Subject: Rotary vacuum stage for 300 mm wafers

We build optical inspection tools and need a rotary vacuum stage for 300 mm wafers (SEMI M1), 60 a year. It holds the wafer, turns it until the die rows follow the scan, and is also the scanning carriage.

Our handler lays the wafer on from above, within 0.3 mm of centre, either bare or on a film frame 350 mm across inside. Its four finger tips are 30 mm in diameter and come down on a 383 mm circle, at 45° to the scan. No metal may touch the wafer. We need at least 4,000 N of grip at -67 kPa, and a signal that the wafer is held before anything moves.

The wafer face must be flat within 3 µm and wobble by less than 10 µm as it turns. It must turn without limit either way, make a quarter turn within 1.5 s, and set a die row within 5 µm over 300 mm. Operators must be able to take the wafer face off by hand, without tools, to wipe it with isopropanol, and find it true again afterwards.

The stage bolts to four size 15 rail blocks (ISO 12090-1, M4 on 26 x 26 mm), 112 mm apart along the scan and 154 mm across it. Our ironless motor track takes a blade 7 mm thick between the magnets and up to 20 mm thick along its edges, centred 16 mm below the block tops. The carriage accelerates at 12 m/s². Our rails can be 5 mrad out of level, and the turning axis must be adjustable by that much. Everything must fit within 420 mm diameter, 165 mm height and 15 kg.

The tool supplies 48 V drives, 24 V, vacuum down to -75 kPa through 6 mm tube, and clean air at 1 bar. The clean room is held at 20 to 24 °C.

Our plant machines, bends sheet and assembles in a clean room. We buy in castings, forgings, mouldings, extrusions, ceramics, heat treatment, coatings and motion components.

## Design

Heights below count from the wafer face downwards.

**What the numbers ask**

- Grip: 4,000 N at 67 kPa needs 59,700 mm² under vacuum, which is 84% of the wafer.
- Angle: 5 µm over 300 mm is 17 µrad.
- Thrust: 15 kg at 12 m/s² needs 180 N.
- Temperature: a face lapped at 22 °C sees ±2 K.

**1. A porous face, because grooves cannot give the grip**

A grooved face is sure of its vacuum only in the grooves, and 84% groove leaves almost nothing to carry the wafer. I choose a plate of porous alumina, 301 mm across and 6 mm thick. It is open over 296 mm: 68,800 mm² x 0.067 MPa = 4,600 N. The open area ends inside the wafer's edge and notch. Epoxy shuts the bevel and rim outside it.

Aluminium grows about 16 µm/m more per kelvin than alumina. At 150 mm radius and 2 K that is 5 µm. Rigid epoxy would turn this into bow, so the plate lies on 0.2 mm of soft silicone, which shears by only 2 to 3%. I estimate 0.5 µm of bow per kelvin, still to be tested.

**2. A light chuck body that clears the fingers**

The body is 6061 aluminium, hard anodised, 380 mm across. In steel it would weigh 9 kg instead of 3.1 kg and take the stage past 15 kg. The rim runs 15 mm under the film frame, 1 mm below the wafer face. Four notches of 18 mm radius leave the finger tips 3 mm all round. Two 3 mm steel pins in the rim end level with the wafer face.

**3. Three vees and three latches for the hand change**

A flat seat with a close pilot is simpler. But a 10 µm speck under one side of a 220 mm seat tilts the wafer by 14 µm across its width, which breaks the wobble limit. So the hub has three radial 90° vees, with small contacts that are soon wiped clean, that sit on three cone-tipped buttons, 95.5 mm from the axis. The shaft's nose has 0.3 mm of play in the hub and only leads it on.

- **Hold-down.** A sprung ball under each latch's toe draws the hub down with 47 N: 36 N + 24 N x 0.7/1.5.
- **Side load.** With its share of the weight, each vee carries 61 N. A 45° flank resists as much sideways, and in the weakest direction one vee takes two thirds of the load, so the seat holds 90 N without friction. The 4.3 kg of chuck and wafer ask 52 N at 12 m/s².
- **Trim.** The buttons are M8 x 0.5 screws. One degree moves a button 1.4 µm and tilts the wafer by 3 µm across its width, so the face can be trimmed to 5 µm once and then locked.

**4. Direct drive inside the bearing**

A worm drive would hold its angle without current. But 17 µrad at a 50 mm pitch radius is 0.9 µm, less than the backlash a worm pair needs. A frameless torque motor of 0.8 N·m has no backlash.

One crossed roller bearing, 100 x 125 x 13 mm, takes weight, side load and tilt. Two angular contact bearings of that section would add 13 mm of height, and a motor wholly below the bearing another 10 mm. Together they make 170 mm, over the limit. With the stator partly inside the bearing's bore, the stage is 147 mm high.

The turning parts have an inertia of about 0.07 kg·m². Leaving half the torque for friction gives 5.7 rad/s², and a quarter turn takes 2 x √(1.57/5.7) = 1.05 s.

The encoder ring is 184 mm across with a 20 µm pitch. At its edge 17 µrad is 1.5 µm, so its lines must be interpolated at least 14 times. A magnet on a tab gives home once a turn.

**5. Clamp rings that need no hand fitting**

Each bearing ring is held by a clamp that bridges from the bearing to a heel, with twelve M4 screws between. The clamp meets the bearing 0.08 mm before the heel. At 1.5 N·m the screws give 12 x 1.87 = 22 kN, and about half reaches the bearing. Without a heel, the clamp would dish round the bearing's edge.

**6. Vacuum through the middle**

A hose to the chuck would wind up, and the stage must turn without limit. So a fixed, hardened 8 mm tube runs through the hollow shaft, and a PTFE lip seal in the shaft's nose turns on it. At 60 rpm the lip runs at only 0.025 m/s. An O-ring round the nose seals the chuck's bore. Both seals are in reach once the chuck is off. A vacuum switch on a tee reports the grip.

**7. Levelling above the carriage, thrust below it**

The housing stands on three brass adjusters, 86 mm from the axis, each with 0.9 mm of travel either way. One alone tilts the axis by 0.9/129 = 7 mrad. Spherical washers take up the tilt, and an M6 bolt through each adjuster locks it. The motor blade hangs on the carriage plate, so levelling never moves it in the track.

The linear coil gives 220 N, and the tool's clean air cools it. Its finned mount has a foot and two heels 148 mm apart, because the thrust acts well to one side of the foot.

**Making, at 60 a year**

- *Chuck body, turntable, housing, interface ring:* turned, then milled. Bearing seats are cut in one chucking. Pocket corners are round for stock cutters. A cast chuck body could leak through its pores.
- *Clamps, union cap, adjusters, buttons, shaft, tube:* turned. Shaft and tube are ground where they fit or seal.
- *Carriage plate, coil mount, readhead bracket, latches:* milled. The latches are then hardened.
- *Porous plate:* pressed, fired, ground, and lapped after bonding.
- *Home tab and switch bracket:* laser cut. The bracket is bent from 2 mm stainless.
- *Bought:* bearing, both motors, encoder, vacuum switch, ball plungers, seals, washers, fittings, plugs and screws.

**Assembly**

1. Screw home tab, encoder ring and shaft to the turntable.
2. Hang adjusters and bolts in the housing, lay on the outer clamp, then fit the bearing and inner clamp.
3. Lower this into the turntable and draw up the outer clamp from the other side.
4. Bond the motor with a shim in its gap. Fit the cap with its tube, then the lip seal, the elbow with its hose, and the clip for the motor's leads.
5. Bond the porous plate into the chuck and lap it. Fit the interface ring and the chuck, pin the latches, then trim and lock the buttons.
6. Set the readhead gap to 0.8 mm.
7. Fit the carriage with its coil, then the other hoses, the switch and the remaining cables.

**Check against the brief**

- Grip 4,000 N: met, 4,600 N with full vacuum behind the pores.
- No metal on the wafer: met. The rim lies 1 mm lower, and the pins start 175.5 mm from the axis, where the wafer ends by 150.4 mm.
- Loading from above, finger room: met, 18 - 15 = 3 mm round each tip, with the table turned so that the notches lie at 45° to the scan.
- Held signal: switch fitted; its threshold is to be tested with and without a wafer.
- Flat within 3 µm: to be tested. Bow takes about 1 µm and leaves 2 µm for lapping and the windings' heat.
- Wobble under 10 µm: the trim to 5 µm and the return after a chuck change are to be tested.
- Unlimited turning: met. No wire or hose turns.
- Quarter turn in 1.5 s: 1.05 s calculated; friction is to be tested.
- Die row within 5 µm: not shown. The encoder ring's run-out of 0.01 mm can alone give 5 µm / 92 mm = 54 µrad, or 16 µm over 300 mm. The tool must map this or correct it from an image of the die row; to be tested with the tool's drive.
- Chuck change without tools: none is needed, but the 10 mm of finger room over each latch bar is to be tested. A fingertip is thicker, so the bar must sit lower unless it can be hooked from below.
- Isopropanol: the alumina stands it, but silicone swells in it; flatness after repeated wiping is to be tested.
- Supplies: 48 V torque motor, 24 V switch and 6 mm tee fit; the coil's speed on 48 V must be worked out and compared with your scan speed.
- Rail blocks and track: met, M4 on 26 x 26 mm at 112 x 154 mm, with a blade 7 mm thick, 19 mm at its edges, 16 mm below the block tops.
- 12 m/s²: met, about 11.5 kg x 12 = 138 N of 220 N.
- Levelling 5 mrad: met, 7 mrad.
- Size: met, 380 mm diameter (limit 420) and 147 mm high (limit 165).
- Mass 15 kg: met, about 11.5 kg (chuck 4.2, other turning parts 2.1, bearing and motor 0.9, housing 0.7, plate and mount 1.5, coil 1.1, the rest 1).

**Weak spots**

- The sprung hold-down lets the chuck tip if a hand presses its rim with about 60 N between two buttons. This needs stronger plungers, unless you can rule out such a press.
- The innermost four rail bolts need a 3 mm key with a shortened leg.
- The levelling bolts must be started and taken out in turn, since their heads meet the turntable with about one turn of thread left.
- The heat of both windings reaches the structure; its effect on the face is untested and must be worked out before release.

design.py (build123d, millimetres) builds the pieces and their assembly, and ends with product, the parts list, where each made piece names the folder of its shop programs. Its other words: bodies: what moves as one, the first standing still; joins: how the copies of a body hold; joints: a tree, each at 0 in the pose drawn; after: joints that move first; holds_by: the pair that keeps a setting, or hand, or load; lifts_off: kept on by its weight, or free to be pulled out; stops: copies that meet at the end of a range; followers: pushed along until they touch; order: each copy with the way it comes from, and how far; show: about six seconds of the product at work; stands: false if it is held, hung or bolted down; mounted: what a wall, door or bench holds; comes_out: pulls right out; part_of: the larger machine; carries: the load of its use; yearly: how many are made in a year; spec: the ratings, loads, sizes and flows of such a product; harnesses: wires and cables with their ends, holds and runs, cut to length; tolerances: datums, sizes and fits that matter, by piece. Part 1 of 2:

FILE: design.py
"""Rotary vacuum stage for 300 mm wafer inspection, lying on its wafer face."""
from build123d import *


FIT, BOND, LEAD_IN = 0.03, 0.1, 0.5  # play of a slip fit, and of a seat bonded with epoxy
CLEAR = {3: 3.4, 4: 4.5, 5: 5.5, 6: 6.6}  # ISO 273, medium
COUNTERBORE, SINK = {3: 6, 4: 8, 5: 9.5}, 5  # for ISO 4762 heads
COUNTERSINK = 6.9  # for ISO 10642 M3
TAP_DEEP = {3: 7, 4: 10, 5: 10}
HEAD_D, KEY = {3: 5.5, 4: 7, 5: 8.5}, {3: 2.5, 4: 3, 5: 4}

# Chuck; its face takes a SEMI M1 wafer, 300 x 0.775, from a top gripper or on a film frame held at the rim notches
POROUS_D, POROUS_PROUD, POROUS_EDGE, POROUS_GAP = 301, 1, 0.3, 0.5
POROUS_OPEN_D, POROUS_BEVEL = 296, 0.3  # the open pores end inside the wafer's edge and notch; epoxy shuts bevel and rim
POROUS_GRADE = "porous alumina, 40% open pores of 25 um, passing 20 l/min of air at under 2 kPa"
FLANGE_D, FLANGE_T, STEP_D = 380, 11, 312
RIM, RIB, POCKET_FLOOR, POCKET_R = 6, 7, 3, 4.5
NOTCH_R, NOTCH_AT, NOTCH_BLEND = 18, 191.5, 7
FACE_PIN_D, FACE_PIN_L, FACE_PIN_AT, FACE_PIN_ANGLE, FACE_PIN_BOSS = 3, 8, 177, 27, 11
HUB_D, HUB_H, HUB_BLEND = 220, 38.5, 6
RECESS_W, RECESS_H, RECESS_Z, RECESS_AT = 24, 12, 20, 99.5
MARK_D, MARK_AT = 3, 191.3
INDEX_D, INDEX_L, INDEX_AT, INDEX_DEEP, INDEX_PLAY = 5, 14, 105.5, 8, 0.4  # the pin only leads the chuck to its vees
POROUS_T, HOLLOW_D, HOLLOW_FLOOR, BOSS_D = 6, 170, 15, 40
BED = 0.2  # soft silicone with spacer beads, on the lands, lets plate and body grow apart with little bow
GROOVES, CHANNELS, GROOVE_W, GROOVE_DEEP = range(20, 141, 24), (45, 135), 4, 1.5
PILOT_D, PILOT_PLAY, PILOT_DEEP, PILOT_LEAD, PASSAGE_D = 20, 0.3, 12, 2, 5
VEE_W, VEE_RUN, VEE_ROOT, VEE_DEEP = 7, 1, 2.5, 4.5  # three radial 90 degree vees seat the hub without play
PLUNGER_AT, PLUNGER_D, PLUNGER_L, BALL_R, STROKE, PRESSED = 104, 8, 16, 2.25, 1.5, 0.7  # 47 N on a shut latch

# Interface ring and latches
THIRDS = (30, 150, 270)
RING_T, FLAT_AT, LUG_W, LUG_AT, LUG_R = 9, 102.5, 18, 109.5, 1
LUG_RELIEF = 3.6  # room for the cutter at the root of a lug
WINDOW_AT, WINDOW_W, WINDOW_ARC = 87, 22, 34
BUTTON_AT, BUTTON_D, BUTTON_KEY, RING_GAP = 95.5, 8, 2.5, 1
BUTTON_PITCH, BUTTON_TIP, BUTTON_SOCKET, BUTTON_DRILLED = 0.5, 2, 3.5, 5.5  # fine screws that trim the wobble of the wafer face
RING_BORE, RING_PLAY, PIVOT_AT, PIVOT_D, PIVOT_PLAY, FORK_GAP, SET_SCREW_D = 120, 0.1, 106, 3, 0.1, 0.6, 2
LATCH_W, LATCH_DROP, LATCH_SWING = 28, 23, 30
YOKE_H, YOKE_R, YOKE_TAIL, TAIL_R, FORK_R = 6, 2, 3, 2.8, 1.8
STEM_W, STEM_IN, STEM_OUT, FINGER_OUT, FINGER_T, FINGER_BLEND = 9, 5.3, 10.5, 22, 5, 5
TOE_T, TOE_BLEND, TOE_RAMP, CREST_R = 2, 3, 18, 1.5
FLANK, FLANK_OVER, FLANK_UNDER = 28, 0.8, 1.2  # slope behind the toe's crest, and its length each side of the ball
WAVE_BORE, WAVE_D, WAVE_T = 3.2, 7, 0.5  # DIN 137 M3 at each side of a lug keeps the latch open

# Turntable, encoder and home tab
ENCODER_D, ENCODER_BORE, ENCODER_H, ENCODER_SCREWS, ENCODER_SEAT = 184, 164, 9, 86.5, 5.8
TABLE_D, TABLE_FOOT_D, TABLE_FOOT, TABLE_FLANGE, TABLE_SPIGOT = 156, 150, 3, 7.5, 18
TAB_ANGLE, TAB_W, TAB_T, TAB_TIP, TAB_R = 192, 16, 3, 103, 4
TAB_ROOT, TAB_PLAY, TAB_SCREWS, MAGNET_AT, MAGNET_D, MAGNET_H = 62, 0.3, (68, 77), 98, 4, 2
HEAD_SIZE, HEAD_X, HEAD_GAP, HEAD_SCREWS = (33, 14, 12), 4, 0.8, ((-8, 100), (14, 100))
BRACKET_W, BRACKET_H, SHELF_T, BRACKET_BACK, SHELF_TIP = 36, 19, 4, 84, 104
BRACKET_RELIEF, BRACKET_SCREWS, BRACKET_SCREW_Z = (80, 9), (-12, 12), 14
EARTH_NOTCH, EARTH_Z, TOOTHED_T, LUG_T = 13, 84, 0.5, 0.8

# Bearing, motor and vacuum union
BEARING_BORE, BEARING_D, BEARING_H, SHOULDER = 100, 125, 13, 3  # ISO 15, series 18
NIP, DRAW = 0.6, 0.08  # each clamp bridges a gap from its bearing ring to a heel, onto which its screws draw it
TABLE_FLOOR, TABLE_WELL, TABLE_SEAT, TABLE_SCREWS = 7, (110, 6.5), 7.5, 68
CLAMP_SCREWS, OUTER_CLAMP_T, OUTER_RIM_T, OUTER_HEEL_D, OUTER_SINK = 12, 7, 4, 150, 7
INNER_CLAMP_T, INNER_HEEL_D, INNER_SCREWS, INNER_SCREW_SEAT = 6.5, 80, 44, 11
STATOR_D, STATOR_H, STATOR_SEAT, ROTOR_D, ROTOR_BORE, ROTOR_H, AIR_GAP = 76, 18, -10, 46, 25, 10, 0.5
SHAFT_NOSE, SHAFT_FLANGE_D, SHAFT_FLANGE_T, SHAFT_SCREWS, SHAFT_SINK, SHAFT_NECK_D = -20, 44, 6, 18, 3, 28
ROTOR_SEAT, SHAFT_TIP, SHAFT_BORE = 14.5, 28.5, 9
CORD, GLAND_W, GLAND_DEEP, NOSE_SEAL = 1.5, 2, 1.15, -15.5
# The union is a fixed tube through the shaft; its lip seal sits in the nose, in reach once the chuck is off
UNION_D, UNION_BORE, UNION_LEAD, LIP_SEAL_D, LIP_SEAL_H, CASE_PRESS, LIP_PRESS = 8, 4, 1.5, 14, 4, 0.1, 0.3
CAP_D, CAP_PLAY, CAP_T, CAP_BOSS_D, CAP_BOSS_H, CAP_ROOF = 100, 0.08, 3, 18, 10.5, 5
LEAD_HOLE, LEAD_HOLE_D, GROMMET_BORE, GROMMET_D, GROMMET_LIP = (-7, 29), 10, 7, 14, 1.5
CLIP_SCREW, CLIP_REACH, CLIP_BORE, CLIP_T, CLIP_W, ELBOW_MOUTH = (-11, 60), 6.5, 4.4, 0.8, 8, (0, 16, 6)

# Housing and levelling adjusters
HOUSING_D, HOUSING_UNDER, HOUSING_H, HOUSING_FLAT = 144, 7.5, 22.5, 69.5
EAR_AT, EAR_R, EAR_ROOT_ANGLE, EAR_STEP, EAR_UNDER, EAR_TOP = 86, 8, 24, 75.5, 11.5, 19.5
ADJUSTER_AF, ADJUSTER_H, ADJUSTER_D, ADJUSTER_PITCH, ADJUSTER_L, ADJUSTER_BORE = 11, 5, 10, 0.75, 6, CLEAR[6]
RELIEF_D, RELIEF_W, LEVEL_GAP, WASHER_PROUD = 9, 1.5, 4.5, 1.4
WASHER_D, SPHERE_R, SPHERE_AT, PAIR_H = 12, 9, 6.1, 3.9  # DIN 6319 M6: each levelling point swivels
EAR_SINK, BOLT_FREE = (12.5, 2), 3.5  # a bolt still has about a turn of thread left when its head meets the turntable's spigot

# Carriage plate
PLATE_W, PLATE_L, PLATE_T, PLATE_R = 176, 192, 17, 6
PAD_FROM, PAD_H, PAD_AT, PAD_PITCH = (30, 58), 1, (56, 77), 26  # ISO 12090-1 rail blocks, size 15, M4
WELL_AT, WELL_W, WELL_L, WELL_R = 35.5, 47, 112, 12
CHANNEL_W, CHANNEL_DEEP, SPARE_HOLE = 31, 7.5, (0, -65)
WELL_DEEP, CHANNEL_END, EDGE_TAP, PAD_SINK = 6, -16, 8, 6
EDGE_Z, SWITCH_SCREWS_Y = 9, (57, 81)
EDGE_HOLES = [  # mouth, direction and depth of the M4 holes; the short ones end in a bolt hole
    *[((x, -PLATE_L / 2, EDGE_Z), (0, 1, 0), deep) for x, deep in ((43, 6), (61, EDGE_TAP))],
    *[((PLATE_W / 2, y, EDGE_Z), (-1, 0, 0), EDGE_TAP) for y in (-73, -3)],
    *[((x, PLATE_L / 2, z), (0, -1, 0), deep) for x, z, deep in ((26, 7, EDGE_TAP), (-20, 11, EDGE_TAP), (-69, 11, 6))],
    *[((-PLATE_W / 2, y, EDGE_Z), (1, 0, 0), EDGE_TAP) for y in SWITCH_SCREWS_Y]]

# Linear motor coil and its finned mount
COIL_L, COIL_H, COIL_Y, COIL_LIFT, COIL_BAR_T = 300, 32, -25, 1, 15
BLADE_L, BLADE_HALF = 294, ((9, 9.5), (16, 9.5), (20, 3.5), (61, 3.5), (64, 9.5), (69, 9.5))
COIL_SCREWS, BARB_AT = ((-138.5, -12), (138.5, -12), (-138.5, 12), (0, 12)), 4.5
MOUNT_T, MOUNT_R, FIN_FROM, FIN_TO, FIN_Z, FIN_PITCH, FIN_GAP, FIN_DEEP = 7, 3, 21, 130, 4, 8, 6, 4
POST_W, POST_L, POST_TOP, FOOT_W, FOOT_H = 9, 31, 9.5, 18, 5
FOOT_SCREWS = -13, -25
HEEL_AT, HEEL_W, HEEL_SINK = 74, 12, 6  # two screwed heels keep the thrust from twisting the foot
KEY_ROOM = 11, 18, 1.2  # the post has a step for the middle screw, and ends below its key

# Vacuum switch on its bracket
SHEET_T, SHEET_R = 2, 2
SHEET_W, SHEET_Y, SHEET_LEGS, SHEET_BEND = 40, 72, (20, 15, 32), 65
SWITCH_W, SWITCH_H, SWITCH_Y, SWITCH_ALONG, PORT_D, PORT_L = 30, 25, 77, 18, 12, 17
SWITCH_SCREWS, SWITCH_LEAD, LEAD_NOTCH = ((-10, 10), (10, -10)), (12, 3), (7, 11)

# Brass union in the vacuum hose; the loom is tied to it
HOSE_UNION_D, HOSE_UNION_BODY, HOSE_UNION_L = 14, 24, 34
ANCHOR, ANCHOR_REACH, ANCHOR_ANGLE = (56, 91), 14, 78  # its clip under the carriage plate

# Hanging on the harness: the tee, and each plug about the middle of its back, z toward its mouth
TEE, TEE_ARM, TEE_TAIL = Plane((118, 75, 80), (-1, 0.8, 0)), 17, 31
PLUGS = {"Motor plug-1": Plane((130, 14, 84), (0.87, 0, -0.5), (-0.5, 0, -0.87)),
         "Power plug-1": Plane((62, 148, 60), (1, 0, 1), (-1, 0.5, 1)),
         "Hall plug-1": Plane((153, 14, 86), (0.4, 0, 1), (1, 0, -0.4)),
         "Signal plug-1": Plane((52, 140, 80), (1, 0, 0.6), (-0.6, 0.4, 1)),
         "Earth plug-1": Plane((126, 46, 84), (0, 0, 1), (-0.4, -1, 0)),
         "Switch plug-1": Plane((142, 76, 72), (1, 0.6, -3), (0.6, -1, 0)),
         "Encoder plug-1": Plane((102, 106, 59), (1, -1, 0), (1, 1, -3))}

# Heights over the floor
CHUCK_Z = POROUS_PROUD
RING_Z = CHUCK_Z + HUB_H + RING_GAP
PIVOT_Z = RING_Z + RING_T / 2
TABLE_Z = RING_Z + RING_T
NOSE_Z = TABLE_Z + SHAFT_NOSE
BALL_Z = CHUCK_Z + HUB_H - PLUNGER_L - STROKE + PRESSED + BALL_R
ENCODER_Z = TABLE_Z + TABLE_FLANGE
BRACKET_Z = ENCODER_Z + HEAD_SIZE[2]
BEARING_Z = TABLE_Z + TABLE_SEAT
HOUSING_Z = BEARING_Z + BEARING_H
CAP_Z = HOUSING_Z + HOUSING_H - CAP_T
PLATE_Z = HOUSING_Z + HOUSING_H + LEVEL_GAP
COIL_Z = PLATE_Z + PLATE_T + COIL_LIFT + COIL_H / 2

# Worked-out sizes
POROUS_SEAT = POROUS_T - POROUS_PROUD + BED
TABLE_H = TABLE_SEAT + BEARING_H + OUTER_CLAMP_T - OUTER_RIM_T - DRAW
BUTTON_END = -RING_GAP - (VEE_W - BUTTON_TIP) / 2
TUBE_L = CAP_Z + CAP_T - CAP_ROOF - NOSE_Z
OUTER_SHOULDER_D, INNER_SHOULDER_D = BEARING_D - 2 * SHOULDER, BEARING_BORE + 2 * SHOULDER
FORK_W = LUG_W + 2 * FORK_GAP
FOOT_Z = -COIL_H / 2 - COIL_LIFT
KEY_FLOOR = COIL_SCREWS[3][1] - COUNTERBORE[5] / 2
SHEET_KNEE = Vector(0, -SHEET_LEGS[0])
SHEET_ELBOW = SHEET_KNEE + Vector(0, -SHEET_LEGS[1]).rotate(Axis.Z, -SHEET_BEND)
SHEET_WAY = Vector(0, -1).rotate(Axis.Z, 90 - SHEET_BEND)

UP = (Align.CENTER, Align.CENTER, Align.MIN)
DOWN = (Align.CENTER, Align.CENTER, Align.MAX)
FLIP = Rot(X=180)


def polar(radius, angles):
    return [tuple(Vector(radius, 0).rotate(Axis.Z, a))[:2] for a in angles]


def circle_of(radius, count, start=0):
    return polar(radius, [start + 360 * k / count for k in range(count)])


FACE_PINS = polar(FACE_PIN_AT, (-FACE_PIN_ANGLE, FACE_PIN_ANGLE))
BUTTONS, PLUNGERS, EARS = polar(BUTTON_AT, THIRDS), polar(PLUNGER_AT, THIRDS), polar(EAR_AT, THIRDS)
RING_HOLES, OUTER_HOLES = circle_of(TABLE_SCREWS, 6, TAB_ANGLE + 30), circle_of(TABLE_SCREWS, CLAMP_SCREWS, TAB_ANGLE + 15)
INNER_HOLES, CAP_HOLES = circle_of(INNER_SCREWS, CLAMP_SCREWS, 15), polar(INNER_SCREWS, THIRDS)
ENCODER_HOLES, SHAFT_HOLES = circle_of(ENCODER_SCREWS, 12), circle_of(SHAFT_SCREWS, 4)
TAB_HOLES = [polar(r, [TAB_ANGLE])[0] for r in TAB_SCREWS]
HEAD_HOLES = [(x - HEAD_X, y - ENCODER_D / 2 - HEAD_GAP) for x, y in HEAD_SCREWS]
PAD_HOLES = [(i * PAD_AT[0] + m * PAD_PITCH / 2, j * PAD_AT[1] + n * PAD_PITCH / 2)
             for i in (-1, 1) for j in (-1, 1) for m in (-1, 1) for n in (-1, 1)]
FOOT_HOLES = [(0, COIL_Y + y) for y in FOOT_SCREWS]
FLAT_HOLES = [*[(x, HOUSING_FLAT, BRACKET_Z + BRACKET_SCREW_Z - HOUSING_Z) for x in BRACKET_SCREWS], (0, HOUSING_FLAT, EARTH_Z - HOUSING_Z)]
HEELS = [(x, -MOUNT_T / 2) for x in (-HEEL_AT, HEEL_AT)]
HEEL_HOLES = [(x, COIL_Y + y) for x, y in HEELS]
PLATE_BOLTS = (PAD_HOLES, 4, PAD_SINK), (FOOT_HOLES, 5, SINK), (HEEL_HOLES, 3, HEEL_SINK)


def stepped(z, *steps, lead=LEAD_IN, bore=False):
    """Radius and height along turned steps (diameter, top) that rise from z, outer corners chamfered."""
    side = -1 if bore else 1
    points = []
    for k, (d, top) in enumerate(steps):
        r, edge = d / 2, d / 2 - side * lead
        free_under = k == 0 or side * (d - steps[k - 1][0]) > 2 * lead
        free_over = k == len(steps) - 1 or side * (d - steps[k + 1][0]) > 2 * lead
        points += [(edge, z), (r, z + lead)] if free_under else [(r, z)]
        points += [(r, top - lead), (edge, top)] if free_over else [(r, top)]
        z = top
    return points


# Turned sections: outside, then bore
POROUS_RIM = [(POROUS_OPEN_D / 2, 0), *stepped(POROUS_BEVEL, (POROUS_D, POROUS_T), lead=POROUS_EDGE)]
RING_TURNED = stepped(0, (HUB_D, RING_T), lead=0.3), stepped(0, (RING_BORE, RING_T), bore=True)
BUTTON_TURNED = [(BUTTON_TIP / 2, BUTTON_END), (BUTTON_D / 2, BUTTON_END + (BUTTON_D - BUTTON_TIP) / 2),
                 (BUTTON_D / 2, RING_T - LEAD_IN), (BUTTON_D / 2 - LEAD_IN, RING_T)]
TABLE_TURNED = (stepped(-TABLE_FLOOR, (RING_BORE - RING_PLAY, 0), (TABLE_FOOT_D, TABLE_FOOT), (ENCODER_D, TABLE_FLANGE),
                        (ENCODER_BORE - FIT, TABLE_SPIGOT), (TABLE_D, TABLE_H), lead=0.3),
                stepped(-TABLE_FLOOR, (PILOT_D, 0), TABLE_WELL, (OUTER_SHOULDER_D, TABLE_SEAT),
                        (BEARING_D, TABLE_SEAT + BEARING_H - NIP), (OUTER_HEEL_D, TABLE_H), bore=True))
OUTER_TURNED = (stepped(0, (OUTER_HEEL_D - NIP, OUTER_CLAMP_T - OUTER_RIM_T), (TABLE_D, OUTER_CLAMP_T), lead=0.3),
                stepped(0, (OUTER_SHOULDER_D, OUTER_CLAMP_T), lead=0.3, bore=True))
INNER_TURNED = (stepped(0, (INNER_SHOULDER_D, INNER_CLAMP_T), lead=0.3),
                stepped(0, (STATOR_D - 2 * SHOULDER, INNER_CLAMP_T), lead=0.3, bore=True))
HOUSING_TURNED = (stepped(DRAW - BEARING_H, (INNER_HEEL_D, NIP - BEARING_H), (BEARING_BORE, 0), (INNER_SHOULDER_D, HOUSING_UNDER),
                          (HOUSING_D, EAR_UNDER), (2 * (EAR_AT + EAR_R + 1), HOUSING_H), lead=0.3),
                  stepped(DRAW - BEARING_H, (STATOR_D - 2 * SHOULDER, STATOR_SEAT), (STATOR_D + BOND, HOUSING_H - CAP_T),
                          (CAP_D, HOUSING_H), bore=True))
CAP_TURNED = (stepped(-CAP_BOSS_H, (CAP_BOSS_D, 0), (CAP_D - CAP_PLAY, CAP_T), lead=0.3),
              [(UNION_D / 2 + LEAD_IN, -CAP_BOSS_H), (UNION_D / 2, 2 * LEAD_IN - CAP_BOSS_H),
               (UNION_D / 2, CAP_T - CAP_ROOF), (2.5, CAP_T - CAP_ROOF), (2.5, CAP_T)])  # M5 port
TUBE_TURNED = ([((UNION_D - FIT) / 2 - inset, z) for inset, z in ((LEAD_IN, 0), (0, UNION_LEAD), (0, TUBE_L - UNION_LEAD), (LEAD_IN, TUBE_L))],
               [(UNION_BORE / 2, 0), (UNION_BORE / 2, TUBE_L)])
ADJUSTER_HEAD = stepped(0, (ADJUSTER_AF + 1.8, ADJUSTER_H), lead=1)
SHAFT_STEPS = ((PILOT_D - PILOT_PLAY, -TABLE_FLOOR), (PILOT_D - FIT, 0), (SHAFT_FLANGE_D, SHAFT_FLANGE_T),
               (SHAFT_NECK_D, ROTOR_SEAT), (ROTOR_BORE - FIT, SHAFT_TIP))
SHAFT_INSIDE = [*stepped(SHAFT_NOSE, (LIP_SEAL_D, SHAFT_NOSE + LIP_SEAL_H), (SHAFT_BORE, 0), bore=True)[:-2], (SHAFT_BORE / 2, SHAFT_TIP)]


def section(outside, bore):
    with BuildSketch(Plane.XZ) as half:
        Polygon(*outside, *bore[::-1], align=None)
    return half.sketch


def at(places, z):
    return [Pos(x, y, z) for x, y in places]


def flange_outline():
    with BuildSketch() as outline:
        Circle(FLANGE_D / 2)
        with PolarLocations(NOTCH_AT, 4, 45):
            Circle(NOTCH_R, mode=Mode.SUBTRACT)
        fillet([v for v in outline.vertices() if abs(v.Y) > 1], NOTCH_BLEND)
    return outline.sketch


def flange_pockets():
    with BuildSketch() as pockets:
        Circle(FLANGE_D / 2 - RIM)
        with PolarLocations(NOTCH_AT, 4, 45):
            Circle(NOTCH_R + RIM, mode=Mode.SUBTRACT)
        Circle(STEP_D / 2, mode=Mode.SUBTRACT)
        Rectangle(FLANGE_D, RIB, mode=Mode.SUBTRACT)
        Rectangle(RIB, FLANGE_D, mode=Mode.SUBTRACT)
        with PolarLocations(FACE_PIN_AT + RIM, 2, -FACE_PIN_ANGLE, 4 * FACE_PIN_ANGLE):
            SlotCenterToCenter(2 * RIM, FACE_PIN_BOSS, mode=Mode.SUBTRACT)
        fillet(pockets.vertices(), POCKET_R)
    return pockets.sketch


def index_slot():
    with BuildSketch() as slot:
        with Locations((0, HUB_D / 2)):
            SlotCenterToCenter(2 * INDEX_DEEP, INDEX_D + INDEX_PLAY, rotation=90)
    return slot.sketch


def vee():
    with BuildPart() as groove:
        with BuildSketch(Plane.YZ):
            Polygon((-VEE_W / 2, 0), (0, -VEE_W / 2), (VEE_W / 2, 0), align=None)
        extrude(amount=VEE_RUN / 2, both=True)
        with GridLocations(VEE_RUN, 0, 2, 1):
            Cone(0, VEE_W / 2, VEE_W / 2, align=DOWN)
        Cylinder(VEE_ROOT / 2, VEE_DEEP, align=DOWN)
    return groove.part


def make_chuck_body():
    with BuildPart() as body:
        extrude(flange_outline(), FLANGE_T)
        Cylinder(HUB_D / 2, HUB_H, align=UP)
        root, edge = body.edges().filter_by(GeomType.CIRCLE).filter_by(lambda e: e.radius == HUB_D / 2).sort_by(Axis.Z)
        fillet(root, HUB_BLEND)
        chamfer(body.edges().sort_by(Axis.Z)[-1], LEAD_IN)
        extrude(Pos(Z=POCKET_FLOOR) * flange_pockets(), FLANGE_T, mode=Mode.SUBTRACT)
        with BuildSketch(Plane.XY.offset(HOLLOW_FLOOR)):
            Circle(HOLLOW_D / 2)
            Circle(BOSS_D / 2, mode=Mode.SUBTRACT)
        extrude(amount=HUB_H, mode=Mode.SUBTRACT)
        # Seat of the porous plate, and the vacuum grooves behind it
        Cylinder(POROUS_D / 2 + POROUS_GAP, POROUS_SEAT, align=UP, mode=Mode.SUBTRACT)
        with BuildSketch(Plane.XY.offset(POROUS_SEAT)):
            for r in reversed(GROOVES):
                Circle(r + GROOVE_W / 2)
                Circle(r - GROOVE_W / 2, mode=Mode.SUBTRACT)
            for angle in CHANNELS:
                SlotOverall(2 * GROOVES[-1] + GROOVE_W / 2, GROOVE_W, rotation=angle)
        extrude(amount=GROOVE_DEEP, mode=Mode.SUBTRACT)
        with Locations((0, 0, HUB_H)):
            Hole(PILOT_D / 2, PILOT_DEEP)
            Cone(PILOT_D / 2, PILOT_D / 2 + PILOT_LEAD / 2, PILOT_LEAD, align=DOWN, mode=Mode.SUBTRACT)
            Hole(PASSAGE_D / 2)
        with Locations(*FACE_PINS):
            Hole((FACE_PIN_D + FIT) / 2)
        extrude(Pos(Z=HUB_H) * index_slot(), -INDEX_DEEP, mode=Mode.SUBTRACT)
        with Locations((0, 0, HUB_H)), PolarLocations(BUTTON_AT, 3, THIRDS[0]):
            add(vee(), mode=Mode.SUBTRACT)
        # A recess and a plunger for each latch, and a mark on the rim in line with it
        with BuildSketch(*[Plane.YZ.rotated((0, 0, a)).offset(RECESS_AT) for a in THIRDS]):
            with Locations((0, RECESS_Z)):
                SlotOverall(RECESS_W, RECESS_H)
        extrude(amount=RECESS_W, mode=Mode.SUBTRACT)
        with Locations(*at(PLUNGERS, HUB_H)):
            Hole(PLUNGER_D / 2, HUB_H - RECESS_Z)
        with PolarLocations(MARK_AT, 3, THIRDS[0]):
            Hole(MARK_D / 2)
    return body.part


def make_porous_plate():
    with BuildPart() as plate:
        revolve(section(POROUS_RIM, [(0, 0), (0, POROUS_T)]), Axis.Z)
    return plate.part


def make_interface_ring():
    with BuildPart() as ring:
        revolve(section(*RING_TURNED), Axis.Z)
        with BuildSketch():
            with PolarLocations(FLAT_AT, 3, THIRDS[0]):
                Rectangle(LUG_W, HUB_D / 2, align=(Align.MIN, Align.CENTER))
                RectangleRounded(2 * (LUG_AT - FLAT_AT), LUG_W, LUG_R, mode=Mode.SUBTRACT)
                with GridLocations(0, LUG_W + LUG_RELIEF, 1, 2):
                    Circle(LUG_RELIEF / 2)
            for a in THIRDS:
                with BuildLine(mode=Mode.PRIVATE):
                    arc = CenterArc((0, 0), WINDOW_AT, a + 60 - WINDOW_ARC / 2, WINDOW_ARC)
                SlotArc(arc, WINDOW_W)
        extrude(amount=RING_T, mode=Mode.SUBTRACT)
        with Locations(*BUTTONS):
            Hole(BUTTON_D / 2)
        with Locations((0, INDEX_AT)):
            Hole((INDEX_D + FIT) / 2)
        with Locations(*[p * FLIP for p in at(RING_HOLES, 0)]):
            CounterBoreHole(CLEAR[4] / 2, COUNTERBORE[4] / 2, SINK)
        # In each lug: the pivot, and the set screw that holds its pin
        with Locations((0, 0, RING_T / 2)), PolarLocations(PIVOT_AT, 3, THIRDS[0]):
            Cylinder((PIVOT_D + FIT) / 2, LATCH_W, rotation=(90, 0, 0), mode=Mode.SUBTRACT)
            Cylinder(SET_SCREW_D / 2, RING_T, align=UP, mode=Mode.SUBTRACT)
    return ring.part


def make_rest_button():
    with BuildPart() as button:
        revolve(section(BUTTON_TURNED, [(0, BUTTON_END), (0, RING_T)]), Axis.Z)
        with BuildSketch(Plane.XY.offset(RING_T)):
            RegularPolygon((BUTTON_KEY + FIT) / 2, 6, major_radius=False)
        extrude(amount=-BUTTON_SOCKET, mode=Mode.SUBTRACT)
        with Locations((0, 0, RING_T)):
            Hole(BUTTON_KEY / 2, BUTTON_DRILLED)
    return button.part


def latch_fork():
    with BuildSketch() as fork:
        RectangleRounded(2 * STEM_IN, FORK_W, FORK_R)
    return fork.sketch


def make_latch():
    """About its pivot, x outward. The ramp of the toe lifts the plunger's ball over a crest; on the flank behind it,
    the ball draws the hub onto its buttons and holds the toe's tip against the floor of the recess."""
    flank = Vector(1, 0).rotate(Axis.Z, -FLANK)
    touch = Vector(PLUNGER_AT - PIVOT_AT, BALL_Z - PIVOT_Z) + flank.rotate(Axis.Z, -90) * BALL_R
    crest, valley = touch - flank * FLANK_OVER, touch + flank * FLANK_UNDER
    ramp = Vector(1, 0).rotate(Axis.Z, TOE_RAMP)
    tip = crest + ramp * (RECESS_AT - PIVOT_AT - crest.X) / ramp.X
    sole = valley.Y - TOE_T
    instep = FINGER_T - LATCH_DROP
    with BuildPart() as latch:
        with Locations((-YOKE_TAIL, 0)):
            Box(YOKE_TAIL + STEM_OUT, LATCH_W, YOKE_H, align=(Align.MIN, Align.CENTER, Align.CENTER))
        fillet(latch.edges().filter_by(Axis.Z).group_by(Axis.X)[-1], YOKE_R)
        fillet(latch.edges().filter_by(Axis.Y).group_by(Axis.X)[0], TAIL_R)
        extrude(latch_fork(), YOKE_H, both=True, mode=Mode.SUBTRACT)
        with BuildSketch(Plane.XZ) as stem:
            Polygon((STEM_IN, 0), (STEM_IN, valley.Y), valley, crest, tip, (tip.X, sole), (STEM_IN, sole), (STEM_OUT, -LATCH_DROP),
                    (FINGER_OUT, -LATCH_DROP), (FINGER_OUT, instep), (STEM_OUT, instep), (STEM_OUT, 0), align=None)
            for corner, r in ((crest, CREST_R), (valley, TOE_BLEND), ((STEM_IN, valley.Y), TOE_BLEND),
                              ((STEM_OUT, -LATCH_DROP), TOE_BLEND), ((STEM_OUT, instep), FINGER_BLEND)):
                fillet(stem.vertices().sort_by_distance(corner)[0], r)
        extrude(amount=STEM_W / 2, both=True)
        with Locations((FINGER_OUT - FINGER_T / 2, 0, -LATCH_DROP)):
            Box(FINGER_T, LATCH_W, FINGER_T, align=UP)
        Cylinder((PIVOT_D + PIVOT_PLAY) / 2, LATCH_W, rotation=(90, 0, 0), mode=Mode.SUBTRACT)
    return latch.part


def tab_pocket():
    with BuildSketch() as pocket:
        with PolarLocations(TAB_ROOT - TAB_PLAY, 1, TAB_ANGLE):
            RectangleRounded(TAB_TIP - TAB_ROOT, TAB_W + 2 * TAB_PLAY, TAB_R, align=(Align.MIN, Align.CENTER))
    return pocket.sketch


def make_turntable():
    with BuildPart() as table:
        revolve(section(*TABLE_TURNED), Axis.Z)
        extrude(tab_pocket(), TABLE_FOOT + TAB_T, mode=Mode.SUBTRACT)
        with Locations(*RING_HOLES):
            Hole(4 / 2, TAP_DEEP[4])
        with Locations(*at(TAB_HOLES, TABLE_FOOT + TAB_T)):
            Hole(3 / 2, TAP_DEEP[3])
        with Locations(*ENCODER_HOLES):
            Hole(3 / 2)
        with Locations(*[p * FLIP for p in at(OUTER_HOLES, 0)]):
            CounterBoreHole(CLEAR[4] / 2, COUNTERBORE[4] / 2, OUTER_SINK)
        with Locations(*[p * FLIP for p in at(SHAFT_HOLES, -TABLE_FLOOR)]):
            CounterBoreHole(CLEAR[3] / 2, COUNTERBORE[3] / 2, SHAFT_SINK)
    return table.part


def make_home_tab():
    with BuildPart() as tab:
        with BuildSketch():
            RectangleRounded(TAB_TIP - TAB_ROOT, TAB_W, TAB_R, align=(Align.MIN, Align.CENTER))
        extrude(amount=TAB_T)
        with Locations(*[Pos(r - TAB_ROOT, 0) * FLIP for r in TAB_SCREWS]):
            CounterSinkHole(CLEAR[3] / 2, COUNTERSINK / 2, counter_sink_angle=90)
        with Locations((MAGNET_AT - TAB_ROOT, 0)):
            Hole((MAGNET_D + BOND) / 2, MAGNET_H)
    return tab.part


def make_outer_clamp():
    with BuildPart() as clamp:
        revolve(section(*OUTER_TURNED), Axis.Z)
        with Locations(*OUTER_HOLES):
            Hole(4 / 2)
    return clamp.part


def make_inner_clamp():
    with BuildPart() as clamp:
        revolve(section(*INNER_TURNED), Axis.Z)
        with Locations(*INNER_HOLES):
            Hole(4 / 2)
    return clamp.part


def make_shaft():
    with BuildPart() as shaft:
        revolve(section(stepped(SHAFT_NOSE, *SHAFT_STEPS), SHAFT_INSIDE), Axis.Z)
        with BuildSketch(Plane.XZ):
            with Locations((PILOT_D / 2, NOSE_SEAL)):
                Rectangle(2 * GLAND_DEEP, GLAND_W)
        revolve(axis=Axis.Z, mode=Mode.SUBTRACT)
        with Locations(*SHAFT_HOLES):
            Hole(3 / 2)
    return shaft.part


def make_union_tube():
    with BuildPart() as tube:
        revolve(section(*TUBE_TURNED), Axis.Z)
    return tube.part


def housing_outline():
    roots = polar(HOUSING_D / 2, (-EAR_ROOT_ANGLE, EAR_ROOT_ANGLE))
    with BuildSketch() as ear:
        Polygon((0, 0), roots[0], (EAR_AT + 1.5 * EAR_R, 0), roots[1], align=None)
        fillet(ear.vertices().sort_by(Axis.X)[-1], EAR_R)
    with BuildSketch() as outline:
        Circle(HOUSING_D / 2)
        with PolarLocations(0, 3, THIRDS[0]):
            add(ear.sketch)
        with Locations((0, HOUSING_FLAT)):
            Rectangle(2 * BRACKET_W, EAR_R, align=(Align.CENTER, Align.MIN), mode=Mode.SUBTRACT)
    return outline.sketch


def ear_steps():
    with BuildSketch() as steps:
        with PolarLocations(EAR_STEP, 3, THIRDS[0]):
            Rectangle(EAR_STEP, HOUSING_D, align=(Align.MIN, Align.CENTER))
    return steps.sketch


def make_housing():
    with BuildPart() as housing:
        revolve(section(*HOUSING_TURNED), Axis.Z)
        extrude(housing_outline(), 2 * HOUSING_H, both=True, mode=Mode.INTERSECT)
        extrude(Pos(Z=EAR_TOP) * ear_steps(), HOUSING_H, mode=Mode.SUBTRACT)
        with Locations(*[p * FLIP for p in at(EARS, EAR_UNDER)]):
            CounterBoreHole(ADJUSTER_D / 2, EAR_SINK[0] / 2, EAR_SINK[1])
        with Locations(*at(INNER_HOLES, HOUSING_H)):
            CounterBoreHole(CLEAR[4] / 2, COUNTERBORE[4] / 2, HOUSING_H - INNER_SCREW_SEAT)
        with Locations(*at(CAP_HOLES, HOUSING_H - CAP_T), Pos(*CLIP_SCREW, HOUSING_H)):
            Hole(3 / 2, TAP_DEEP[3])
        with Locations(*[Pos(mouth) * Rot(X=-90) for mouth in FLAT_HOLES]):
            Hole(4 / 2, EDGE_TAP)
    return housing.part


def make_union_cap():
    with BuildPart() as cap:
        revolve(section(*CAP_TURNED), Axis.Z)
        with Locations(*at(CAP_HOLES, CAP_T)):
            CounterSinkHole(CLEAR[3] / 2, COUNTERSINK / 2, counter_sink_angle=90)
        with Locations(LEAD_HOLE):
            Hole(LEAD_HOLE_D / 2)
    return cap.part


def make_adjuster():
    with BuildPart() as adjuster:
        with BuildSketch():
            RegularPolygon(ADJUSTER_AF / 2, 6, major_radius=False)
        extrude(amount=ADJUSTER_H)
        revolve(section(ADJUSTER_HEAD, [(0, 0), (0, ADJUSTER_H)]), Axis.Z, mode=Mode.INTERSECT)
        Cylinder(ADJUSTER_D / 2, ADJUSTER_L, align=DOWN)
        chamfer(adjuster.edges().sort_by(Axis.Z)[0], LEAD_IN)
        with BuildSketch():
            Circle(ADJUSTER_D / 2)
            Circle(RELIEF_D / 2, mode=Mode.SUBTRACT)
        extrude(amount=-RELIEF_W, mode=Mode.SUBTRACT)
        Hole(ADJUSTER_BORE / 2)
        with Locations((0, 0, ADJUSTER_H + WASHER_PROUD + SPHERE_AT)):
            Sphere(SPHERE_R, mode=Mode.SUBTRACT)
    return adjuster.part


def plate_channel():
    """Way out for the vacuum hose and the motor's leads."""
    with BuildSketch() as channel:
        with Locations((0, PLATE_L / 2)):
            SlotOverall(PLATE_L - 2 * CHANNEL_END, CHANNEL_W, rotation=90)
    return channel.sketch


def make_carriage_plate():
    with BuildPart() as plate:
        with BuildSketch():
            RectangleRounded(PLATE_W, PLATE_L, PLATE_R)
        extrude(amount=PLATE_T + PAD_H)
        with BuildSketch(Plane.XY.offset(PLATE_T)):  # leaves the four rail pads standing
            Rectangle(2 * PAD_FROM[0], PLATE_L)
            Rectangle(PLATE_W, 2 * PAD_FROM[1])
        extrude(amount=PAD_H, mode=Mode.SUBTRACT)
        with BuildSketch(Plane.XY.offset(PLATE_T)):
            with GridLocations(2 * WELL_AT, 0, 2, 1):
                RectangleRounded(WELL_W, WELL_L, WELL_R)
        extrude(amount=-WELL_DEEP, mode=Mode.SUBTRACT)
        extrude(plate_channel(), CHANNEL_DEEP, mode=Mode.SUBTRACT)
        for holes, d, deep in PLATE_BOLTS:
            with Locations(*[p * FLIP for p in at(holes, 0)]):
                CounterBoreHole(CLEAR[d] / 2, COUNTERBORE[d] / 2, deep)
        with Locations(*EARS, SPARE_HOLE):
            Hole(6 / 2)
        with Locations(*EARS):
            Hole(CLEAR[6] / 2, BOLT_FREE)
        with Locations(ANCHOR):
            Hole(3 / 2, TAP_DEEP[3])
        for mouth, way, deep in EDGE_HOLES:
            with Locations(Plane(mouth, z_dir=way)):
                Hole(4 / 2, deep)
    return plate.part


def key_room():
    with BuildSketch() as room:
        with Locations((0, SINK - MOUNT_T)):
            RectangleRounded(*KEY_ROOM, align=(Align.CENTER, Align.MAX))
    return room.sketch


def make_coil_mount():
    """About the middle of the face that takes the coil."""
    with BuildPart() as mount:
        with BuildSketch(Plane.XZ):
            RectangleRounded(COIL_L, COIL_H, MOUNT_R)
            with Locations((0, -COIL_H / 2)), GridLocations(2 * HEEL_AT, 0, 2, 1):
                Rectangle(HEEL_W, 2 * COIL_LIFT)
        extrude(amount=MOUNT_T)
        with BuildSketch(Plane.XZ):
            with Locations((0, FOOT_Z)):
                Rectangle(FOOT_W, POST_TOP - FOOT_Z, align=(Align.CENTER, Align.MIN))
            with Locations((0, FOOT_Z + FOOT_H)), GridLocations(POST_W + FOOT_W, 0, 2, 1):
                RectangleRounded(FOOT_W, COIL_H, (FOOT_W - POST_W) / 2, align=(Align.CENTER, Align.MIN), mode=Mode.SUBTRACT)
        extrude(amount=POST_L)
        with BuildSketch(Plane.XZ.offset(MOUNT_T)):
            with Locations((0, FIN_Z)), GridLocations(FIN_FROM + FIN_TO, FIN_PITCH, 2, 3):
                SlotOverall(FIN_TO - FIN_FROM, FIN_GAP)
        extrude(amount=-FIN_DEEP, mode=Mode.SUBTRACT)
        extrude(Pos(Z=KEY_FLOOR) * key_room(), COIL_H, mode=Mode.SUBTRACT)
        with Locations(Plane.XZ.offset(MOUNT_T)):
            with Locations(*COIL_SCREWS[:3]):
                CounterBoreHole(CLEAR[5] / 2, COUNTERBORE[5] / 2, SINK)
            with Locations(COIL_SCREWS[3]):
                Hole(CLEAR[5] / 2, MOUNT_T)
        with Locations(*[(0, y, FOOT_Z) for y in FOOT_SCREWS]):
            Hole(5 / 2, TAP_DEEP[5])
        with Locations(*at(HEELS, FOOT_Z)):
            Hole(3 / 2, TAP_DEEP[3])
    return mount.part


def make_readhead_bracket():
    """About a point in the plane that seats on the housing, level with the shelf's underside."""
    back = (Align.CENTER, Align.MIN, Align.MIN)
    with BuildPart() as bracket:
        Box(BRACKET_W, BRACKET_BACK - HOUSING_FLAT, BRACKET_H, align=back)
        Box(BRACKET_W, SHELF_TIP - HOUSING_FLAT, SHELF_T, align=back)
        Box(BRACKET_W, BRACKET_RELIEF[0] - HOUSING_FLAT, BRACKET_RELIEF[1], align=back, mode=Mode.SUBTRACT)
        with Locations(*[(x, y - HOUSING_FLAT) for x, y in HEAD_SCREWS]):
            Hole(CLEAR[3] / 2)
        with Locations((0, 0, BRACKET_RELIEF[1])):  # lays the housing bare for the earth screw
            Box(EARTH_NOTCH, BRACKET_BACK - HOUSING_FLAT, BRACKET_H, align=back, mode=Mode.SUBTRACT)
        with Locations(*[Pos(x, BRACKET_BACK - HOUSING_FLAT, BRACKET_SCREW_Z) * Rot(X=-90) for x in BRACKET_SCREWS]):
            CounterBoreHole(CLEAR[4] / 2, COUNTERBORE[4] / 2, SINK)
    return bracket.part


def switch_seat():
    """The outer face of the bracket's last leg, x along the leg."""
    middle = SHEET_ELBOW + SHEET_WAY * SWITCH_ALONG
    return Plane((middle.X, SWITCH_Y - SHEET_Y, middle.Y), (SHEET_WAY.X, 0, SHEET_WAY.Y),
                 (-SHEET_WAY.Y, 0, SHEET_WAY.X)).offset(-SHEET_T).location


def make_switch_bracket():
    seat = switch_seat()
    with BuildPart() as bracket:
        with BuildSketch(Plane.XZ):
            with BuildLine() as line:
                Polyline((0, 0), SHEET_KNEE, SHEET_ELBOW, SHEET_ELBOW + SHEET_WAY * SHEET_LEGS[2])
                fillet(line.vertices().sort_by_distance(SHEET_KNEE)[0], SHEET_R + SHEET_T)
                fillet(line.vertices().sort_by_distance(SHEET_ELBOW)[0], SHEET_R)
                offset(amount=SHEET_T, side=Side.RIGHT)
            make_face()
        extrude(amount=SHEET_W / 2, both=True)
        with Locations(*[Pos(0, y - SHEET_Y, EDGE_Z - PLATE_T) * Rot(Y=90) for y in SWITCH_SCREWS_Y]):
            Hole(CLEAR[4] / 2, 2 * SHEET_T)
        with Locations(seat):
            Hole(PORT_D / 2 + LEAD_IN, 2 * SHEET_T)
            with Locations(*SWITCH_SCREWS):
                Hole(CLEAR[3] / 2, 2 * SHEET_T)
            with Locations(SWITCH_LEAD):
                Box(*LEAD_NOTCH, 4 * SHEET_T, mode=Mode.SUBTRACT)
    return bracket.part


# Bought parts

def make_ring(bore, d, h):
    with BuildPart() as ring:
        Cylinder(d / 2, h, align=UP)
        Hole(bore / 2)
        chamfer(ring.edges().filter_by(GeomType.CIRCLE), 0.3)
    return ring.part


def make_pin(d, length):
    with BuildPart() as pin:
        Cylinder(d / 2, length, align=UP)
        chamfer(pin.edges().filter_by(GeomType.CIRCLE), 0.3)
    return pin.part


def make_o_ring(bore):
    with BuildPart() as ring:
        Torus((bore + CORD) / 2, CORD / 2)
    return ring.part


def make_cap_screw(d, length):
    with BuildPart() as screw:
        Cylinder(HEAD_D[d] / 2, d, align=UP)
        chamfer(screw.edges().sort_by(Axis.Z)[-1], d / 10)
        Cylinder(d / 2, length, align=DOWN)
        with BuildSketch(Plane.XY.offset(d)):
            RegularPolygon(KEY[d] / 2, 6, major_radius=False)
        extrude(amount=-0.55 * d, mode=Mode.SUBTRACT)
    return screw.part


def make_countersunk_screw():
    with BuildPart() as screw:
        Cone(1.5, 3.36, 1.86, align=DOWN)
        Cylinder(1.5, 8, align=DOWN)
        with BuildSketch():
            RegularPolygon(1, 6, major_radius=False)
        extrude(amount=-1.3, mode=Mode.SUBTRACT)
    return screw.part


def make_set_screw():
    with BuildPart() as screw:
        Cylinder(SET_SCREW_D / 2, 3, align=DOWN)
        chamfer(screw.edges().sort_by(Axis.Z)[0], 0.25)
        with BuildSketch():
            RegularPolygon(0.45, 6, major_radius=False)
        extrude(amount=-1.2, mode=Mode.SUBTRACT)
    return screw.part


def make_spring_washer(bore, d, t):
    with BuildPart() as washer:
        Cylinder(d / 2, t, align=UP)
        Hole(bore / 2)
    return washer.part


def make_spherical_washer():
    with BuildPart() as washer:
        Cylinder(WASHER_D / 2, SPHERE_R, align=DOWN)
        with Locations((0, 0, SPHERE_AT)):
            Sphere(SPHERE_R, mode=Mode.INTERSECT)
        Hole(3.2)
    return washer.part


def make_cone_seat():
    with BuildPart() as seat:
        Cylinder(WASHER_D / 2, 2.8, align=UP)
        with Locations((0, 0, 2.8)):
            CounterSinkHole(3.55, 5.5, counter_sink_angle=120)
    return seat.part


def make_plunger():
    with BuildPart() as plunger:
        Cylinder(PLUNGER_D / 2, PLUNGER_L, align=DOWN)
        chamfer(plunger.edges().filter_by(GeomType.CIRCLE), 0.8)
        Box(PLUNGER_D, 1.2, 3, mode=Mode.SUBTRACT)
        with Locations((0, 0, -PLUNGER_L)):
            Hole(BALL_R + FIT, 2 * BALL_R)
    return plunger.part


def make_lip_seal():
    """The lip points to the air, which presses it on."""
    lip, case = (UNION_D - LIP_PRESS) / 2, (LIP_SEAL_D + CASE_PRESS) / 2
    with BuildPart() as seal:
        revolve(section([(case, 0), (case, LIP_SEAL_H), (case - 1, LIP_SEAL_H), (case - 1, 1.5), (lip + 1, 1.5), (lip + 0.5, 3.5)],
                        [(lip + 0.5, 0), (lip + 0.5, 1), (lip, 2.5), (lip, 3.5)]), Axis.Z)
    return seal.part


def make_grommet():
    with BuildPart() as grommet:
        Cylinder(LEAD_HOLE_D / 2, CAP_T, align=UP)
        with Locations((0, 0, -GROMMET_LIP), (0, 0, CAP_T)):
            Cylinder(GROMMET_D / 2, GROMMET_LIP, align=UP)
        Hole(GROMMET_BORE / 2)
    return grommet.part


def make_cable_clip(bore, reach):
    """About its screw, the loop along y."""
    with BuildPart() as clip:
        with BuildSketch(Plane.XZ):
            with Locations((-CLIP_W / 2, 0)):
                Rectangle(CLIP_W / 2 + reach, 2 * CLIP_T, align=(Align.MIN, Align.MIN))
            with Locations((reach, bore / 2 + CLIP_T)):
                Circle(bore / 2 + CLIP_T)
                Circle(bore / 2, mode=Mode.SUBTRACT)
        extrude(amount=CLIP_W / 2, both=True)
        Hole(CLEAR[3] / 2)
    return clip.part


def make_levelling_bolt():
    with BuildPart() as bolt:
        with BuildSketch():
            RegularPolygon(5, 6, major_radius=False)
        extrude(amount=4)
        Cone(12, 5, 4, align=UP, mode=Mode.INTERSECT)
        Cylinder(3, 30, align=DOWN)
    return bolt.part


def make_encoder_ring():
    with BuildPart() as ring:
        Cylinder(ENCODER_D / 2, ENCODER_H, align=UP)
        Hole(ENCODER_BORE / 2)
        chamfer(ring.edges().filter_by(GeomType.CIRCLE), 0.3)
        with Locations(*at(ENCODER_HOLES, ENCODER_H)):
            CounterBoreHole(CLEAR[3] / 2, COUNTERBORE[3] / 2, ENCODER_H - ENCODER_SEAT)
        with PolarLocations(ENCODER_SCREWS, 4, 45):  # jacking holes
            Hole(1.5)
    return ring.part


def make_readhead():
    with BuildPart() as head:
        Box(*HEAD_SIZE, align=(Align.CENTER, Align.MIN, Align.MAX))
        fillet(head.edges().filter_by(Axis.Y), 1)
        with Locations(*HEAD_HOLES):
            Hole(3 / 2, 8)
    return head.part

def make_coil_bar():
    with BuildPart() as bar:
        Box(COIL_L, COIL_BAR_T, COIL_H, align=(Align.CENTER, Align.MIN, Align.CENTER))
        root, half = BLADE_HALF[0]
        with Locations((0, root)):
            Box(BLADE_L, COIL_BAR_T, 2 * half, align=(Align.CENTER, Align.MIN, Align.CENTER), mode=Mode.SUBTRACT)
        with Locations(Plane.XZ), Locations(*COIL_SCREWS):
            Hole(5 / 2, TAP_DEEP[5])
        with Locations(Plane.YZ.offset(COIL_L / 2)), Locations((BARB_AT, 0)):
            CounterBoreHole(1.5, 5 / 2, 6)  # M5 port and cooling passage
    return bar.part


def make_coil_blade():
    with BuildPart() as blade:
        with BuildSketch(Plane.YZ):
            Polygon(*[(y, -z) for y, z in BLADE_HALF], *BLADE_HALF[::-1], align=None)
        extrude(amount=BLADE_L / 2, both=True)
    return blade.part


def make_hose_barb():
    with BuildPart() as barb:
        with BuildSketch():
            RegularPolygon(3.5, 6, major_radius=False)
        extrude(amount=3)
        Cylinder(5 / 2, 4, align=DOWN)
        with Locations(*[(0, 0, 3 + 2.5 * k) for k in range(4)]):
            Cone(2.5, 1.9, 2.5, align=UP)
        Hole(1.25)
    return barb.part


def make_elbow():
    _, reach, height = ELBOW_MOUTH
    with BuildPart() as elbow:
        Cylinder(5 / 2, 4, align=DOWN)
        with BuildSketch():
            RegularPolygon(4, 6, major_radius=False)
        extrude(amount=height + 4)
        with Locations(Pos(ELBOW_MOUTH) * Rot(X=-90)):
            Cylinder(5, reach, align=DOWN)
            CounterBoreHole(1.5, 3, 10, reach + 2)
        with Locations((0, 0, height)):
            Cylinder(1.4, height + 4, align=DOWN, mode=Mode.SUBTRACT)
    return elbow.part


def make_vacuum_switch():
    with BuildPart() as switch:
        Box(SWITCH_W, SWITCH_W, SWITCH_H, align=DOWN)
        fillet(switch.edges().filter_by(Axis.Z), 2)
        with BuildSketch(Plane.XY.offset(6 - SWITCH_H)):  # seam of the bezel
            Rectangle(SWITCH_W, SWITCH_W)
            RectangleRounded(SWITCH_W - 1, SWITCH_W - 1, 2, mode=Mode.SUBTRACT)
        extrude(amount=0.5, mode=Mode.SUBTRACT)
        with Locations((0, 0, -6)), GridLocations(16, SWITCH_W, 2, 2), GridLocations(1.2, 0, 6, 1):
            Box(0.6, 0.8, 6, mode=Mode.SUBTRACT)  # panel ratchets
        with Locations((-4, 0, -SWITCH_H)):
            Box(12, 22, 1, mode=Mode.SUBTRACT)  # display
        with Locations((8, 0, -SWITCH_H)), GridLocations(0, 8, 1, 3):
            Box(4, 6, 1)  # keys
        with Locations(SWITCH_LEAD):
            Box(4, 9, 4, align=UP)
        for d, h in ((PORT_D, PORT_L - 7), (PORT_D - 3, PORT_L - 2), (PORT_D - 4, PORT_L)):
            Cylinder(d / 2, h, align=UP)
        with Locations((0, 0, PORT_L)):
            Hole(2, 12)
        with Locations(*SWITCH_SCREWS):
            Hole(3 / 2, 6)
    return switch.part


def make_hose_union():
    with BuildPart() as union:
        Cylinder(HOSE_UNION_D / 2, HOSE_UNION_BODY)
        Cylinder(4.5, HOSE_UNION_L)
        for side in (Rot(), FLIP):
            with Locations(side * Pos(Z=HOSE_UNION_BODY / 2)):
                Cylinder(6, 2, align=UP)
            with Locations(side * Pos(Z=HOSE_UNION_L / 2)):
                Cylinder(5.5, 1.5, align=DOWN)
                CounterBoreHole(2, 3, 13)
    return union.part


def make_tee():
    with BuildPart() as tee:
        for arm in (Rot(), Rot(Y=90), Rot(Y=180)):
            with Locations(arm):
                Cylinder(4.5, TEE_ARM, align=UP)
                for d, start, length in ((12, 4, 10), (10.5, TEE_ARM - 1.5, 1.5)):
                    with Locations((0, 0, start)):
                        Cylinder(d / 2, length, align=UP)
        with Locations(Pos(X=-6.5) * Rot(X=90)):  # fixing eye
            Cylinder(3.5, 8)
            Hole(1.6)
        Cylinder(3, TEE_TAIL, align=DOWN)
        with Locations(Rot(Y=180) * Pos(Z=TEE_TAIL)):
            Cylinder(4.5, 13, align=DOWN)
            CounterBoreHole(1.5, 2, 10, TEE_TAIL)
        with Locations(Pos(Z=TEE_ARM), Rot(Y=90) * Pos(Z=TEE_ARM)):
            CounterBoreHole(2, 3, 11, TEE_ARM + 2.5)
    return tee.part


def make_white_plug(columns):
    pitch, length = 4.2, 21
    with BuildPart() as plug:
        Box(columns * pitch + 1.2, 2 * pitch + 1.2, length, align=UP)
        with Locations((0, pitch + 1, length - 4)):
            Box(3.4, 2, 3)
        with Locations((0, 0, length)), GridLocations(pitch, pitch, columns, 2):
            Box(3.6, 3.6, 10, align=DOWN, mode=Mode.SUBTRACT)
            with Locations((0, 0, -10)):
                Box(1.1, 1.1, 7, align=UP)
    return plug.part


def make_black_plug(pins):
    pitch, length = 2.54, 15
    with BuildPart() as plug:
        Box(pins * pitch + 1.5, 5, length, align=UP)
        with Locations((0, 0, length)):
            Box(pins * pitch, 3, 6, align=DOWN, mode=Mode.SUBTRACT)
        with Locations((0, 0, 5)), GridLocations(pitch, 5, pins, 2):
            Box(1.2, 1, 2, mode=Mode.SUBTRACT)
    return plug.part


def make_d_shell_plug():
    with BuildPart() as plug:  # D-subminiature, shell A
        with BuildSketch(Plane.XZ):
            Polygon((6, 0), (16, 14), (16, 26), (19.7, 26), (19.7, 33), (-19.7, 33), (-19.7, 26), (-16, 26), (-16, 14), (-6, 0),
                    align=None)
        extrude(amount=7, both=True)
        fillet(plug.edges().filter_by(Axis.Y), 1.5)
        with BuildSketch(Plane.XY.offset(33)) as shell:
            Trapezoid(26, 8.3, 80)
            fillet(shell.vertices(), 2)
            offset(amount=-0.5, mode=Mode.SUBTRACT)
        extrude(amount=6)
        with Locations((0, 0, 26)), GridLocations(33.3, 0, 2, 1):
            Cylinder(2, 3, align=DOWN)
        with Locations(Pos(Z=15) * Rot(X=90)), GridLocations(22, 0, 2, 1):
            Cylinder(2.5, 15)
    return plug.part


LATCHES = {k + 1: Plane(Rot(Z=a) * Pos(PIVOT_AT, 0, PIVOT_Z)) for k, a in enumerate(THIRDS)}
SHEET_PLACE = Pos(-PLATE_W / 2, SHEET_Y, PLATE_Z + PLATE_T)
SWITCH = Plane(SHEET_PLACE * switch_seat())
ANCHOR_PLACE = Pos(*ANCHOR, PLATE_Z) * Rot(Z=ANCHOR_ANGLE) * FLIP
HOSE_UNION = Plane(ANCHOR_PLACE * Pos(ANCHOR_REACH, 0, HOSE_UNION_D / 2 + CLIP_T) * Rot(X=-90))  # x outward, y up, z toward the tee

if __name__ == "__main__":
    pivots = [p.location for p in LATCHES.values()]
    under_ears = [p * FLIP for p in at(EARS, HOUSING_Z + EAR_UNDER + EAR_SINK[1])]
    tab_place = Rot(Z=TAB_ANGLE) * Pos(Z=TABLE_Z + TABLE_FOOT)
    coil_place = Pos(0, COIL_Y, COIL_Z)
    bracket_back = Pos(0, BRACKET_BACK, BRACKET_Z + BRACKET_SCREW_Z) * Rot(X=-90)
    earth_place = Pos(0, HOUSING_FLAT, EARTH_Z) * Rot(X=-90)
    latch, button, adjuster = make_latch(), make_rest_button(), make_adjuster()
    sunk, m3x10, m3x6 = make_countersunk_screw(), make_cap_screw(3, 10), make_cap_screw(3, 6)
    assembly = Compound(children=[
        Pos(Z=CHUCK_Z) * make_chuck_body(),  # Chuck body-1
        Pos() * make_porous_plate(),  # Porous plate-1
        *[p * make_pin(FACE_PIN_D, FACE_PIN_L) for p in at(FACE_PINS, 0)],  # Face pin
        *[p * make_plunger() for p in at(PLUNGERS, CHUCK_Z + HUB_H)],  # Plunger
        *[p * Sphere(BALL_R) for p in at(PLUNGERS, BALL_Z)],  # Plunger ball
        Pos(Z=RING_Z) * make_interface_ring(),  # Interface ring-1
        *[p * button for p in at(BUTTONS, RING_Z)],  # Rest button
        Pos(0, INDEX_AT, TABLE_Z - INDEX_L) * make_pin(INDEX_D, INDEX_L),  # Index pin-1
        *[p * latch for p in pivots],  # Latch
        *[p * Rot(X=side) * Pos(Z=LUG_W / 2) * make_spring_washer(WAVE_BORE, WAVE_D, WAVE_T) for side in (-90, 90) for p in pivots],  # Wave washer
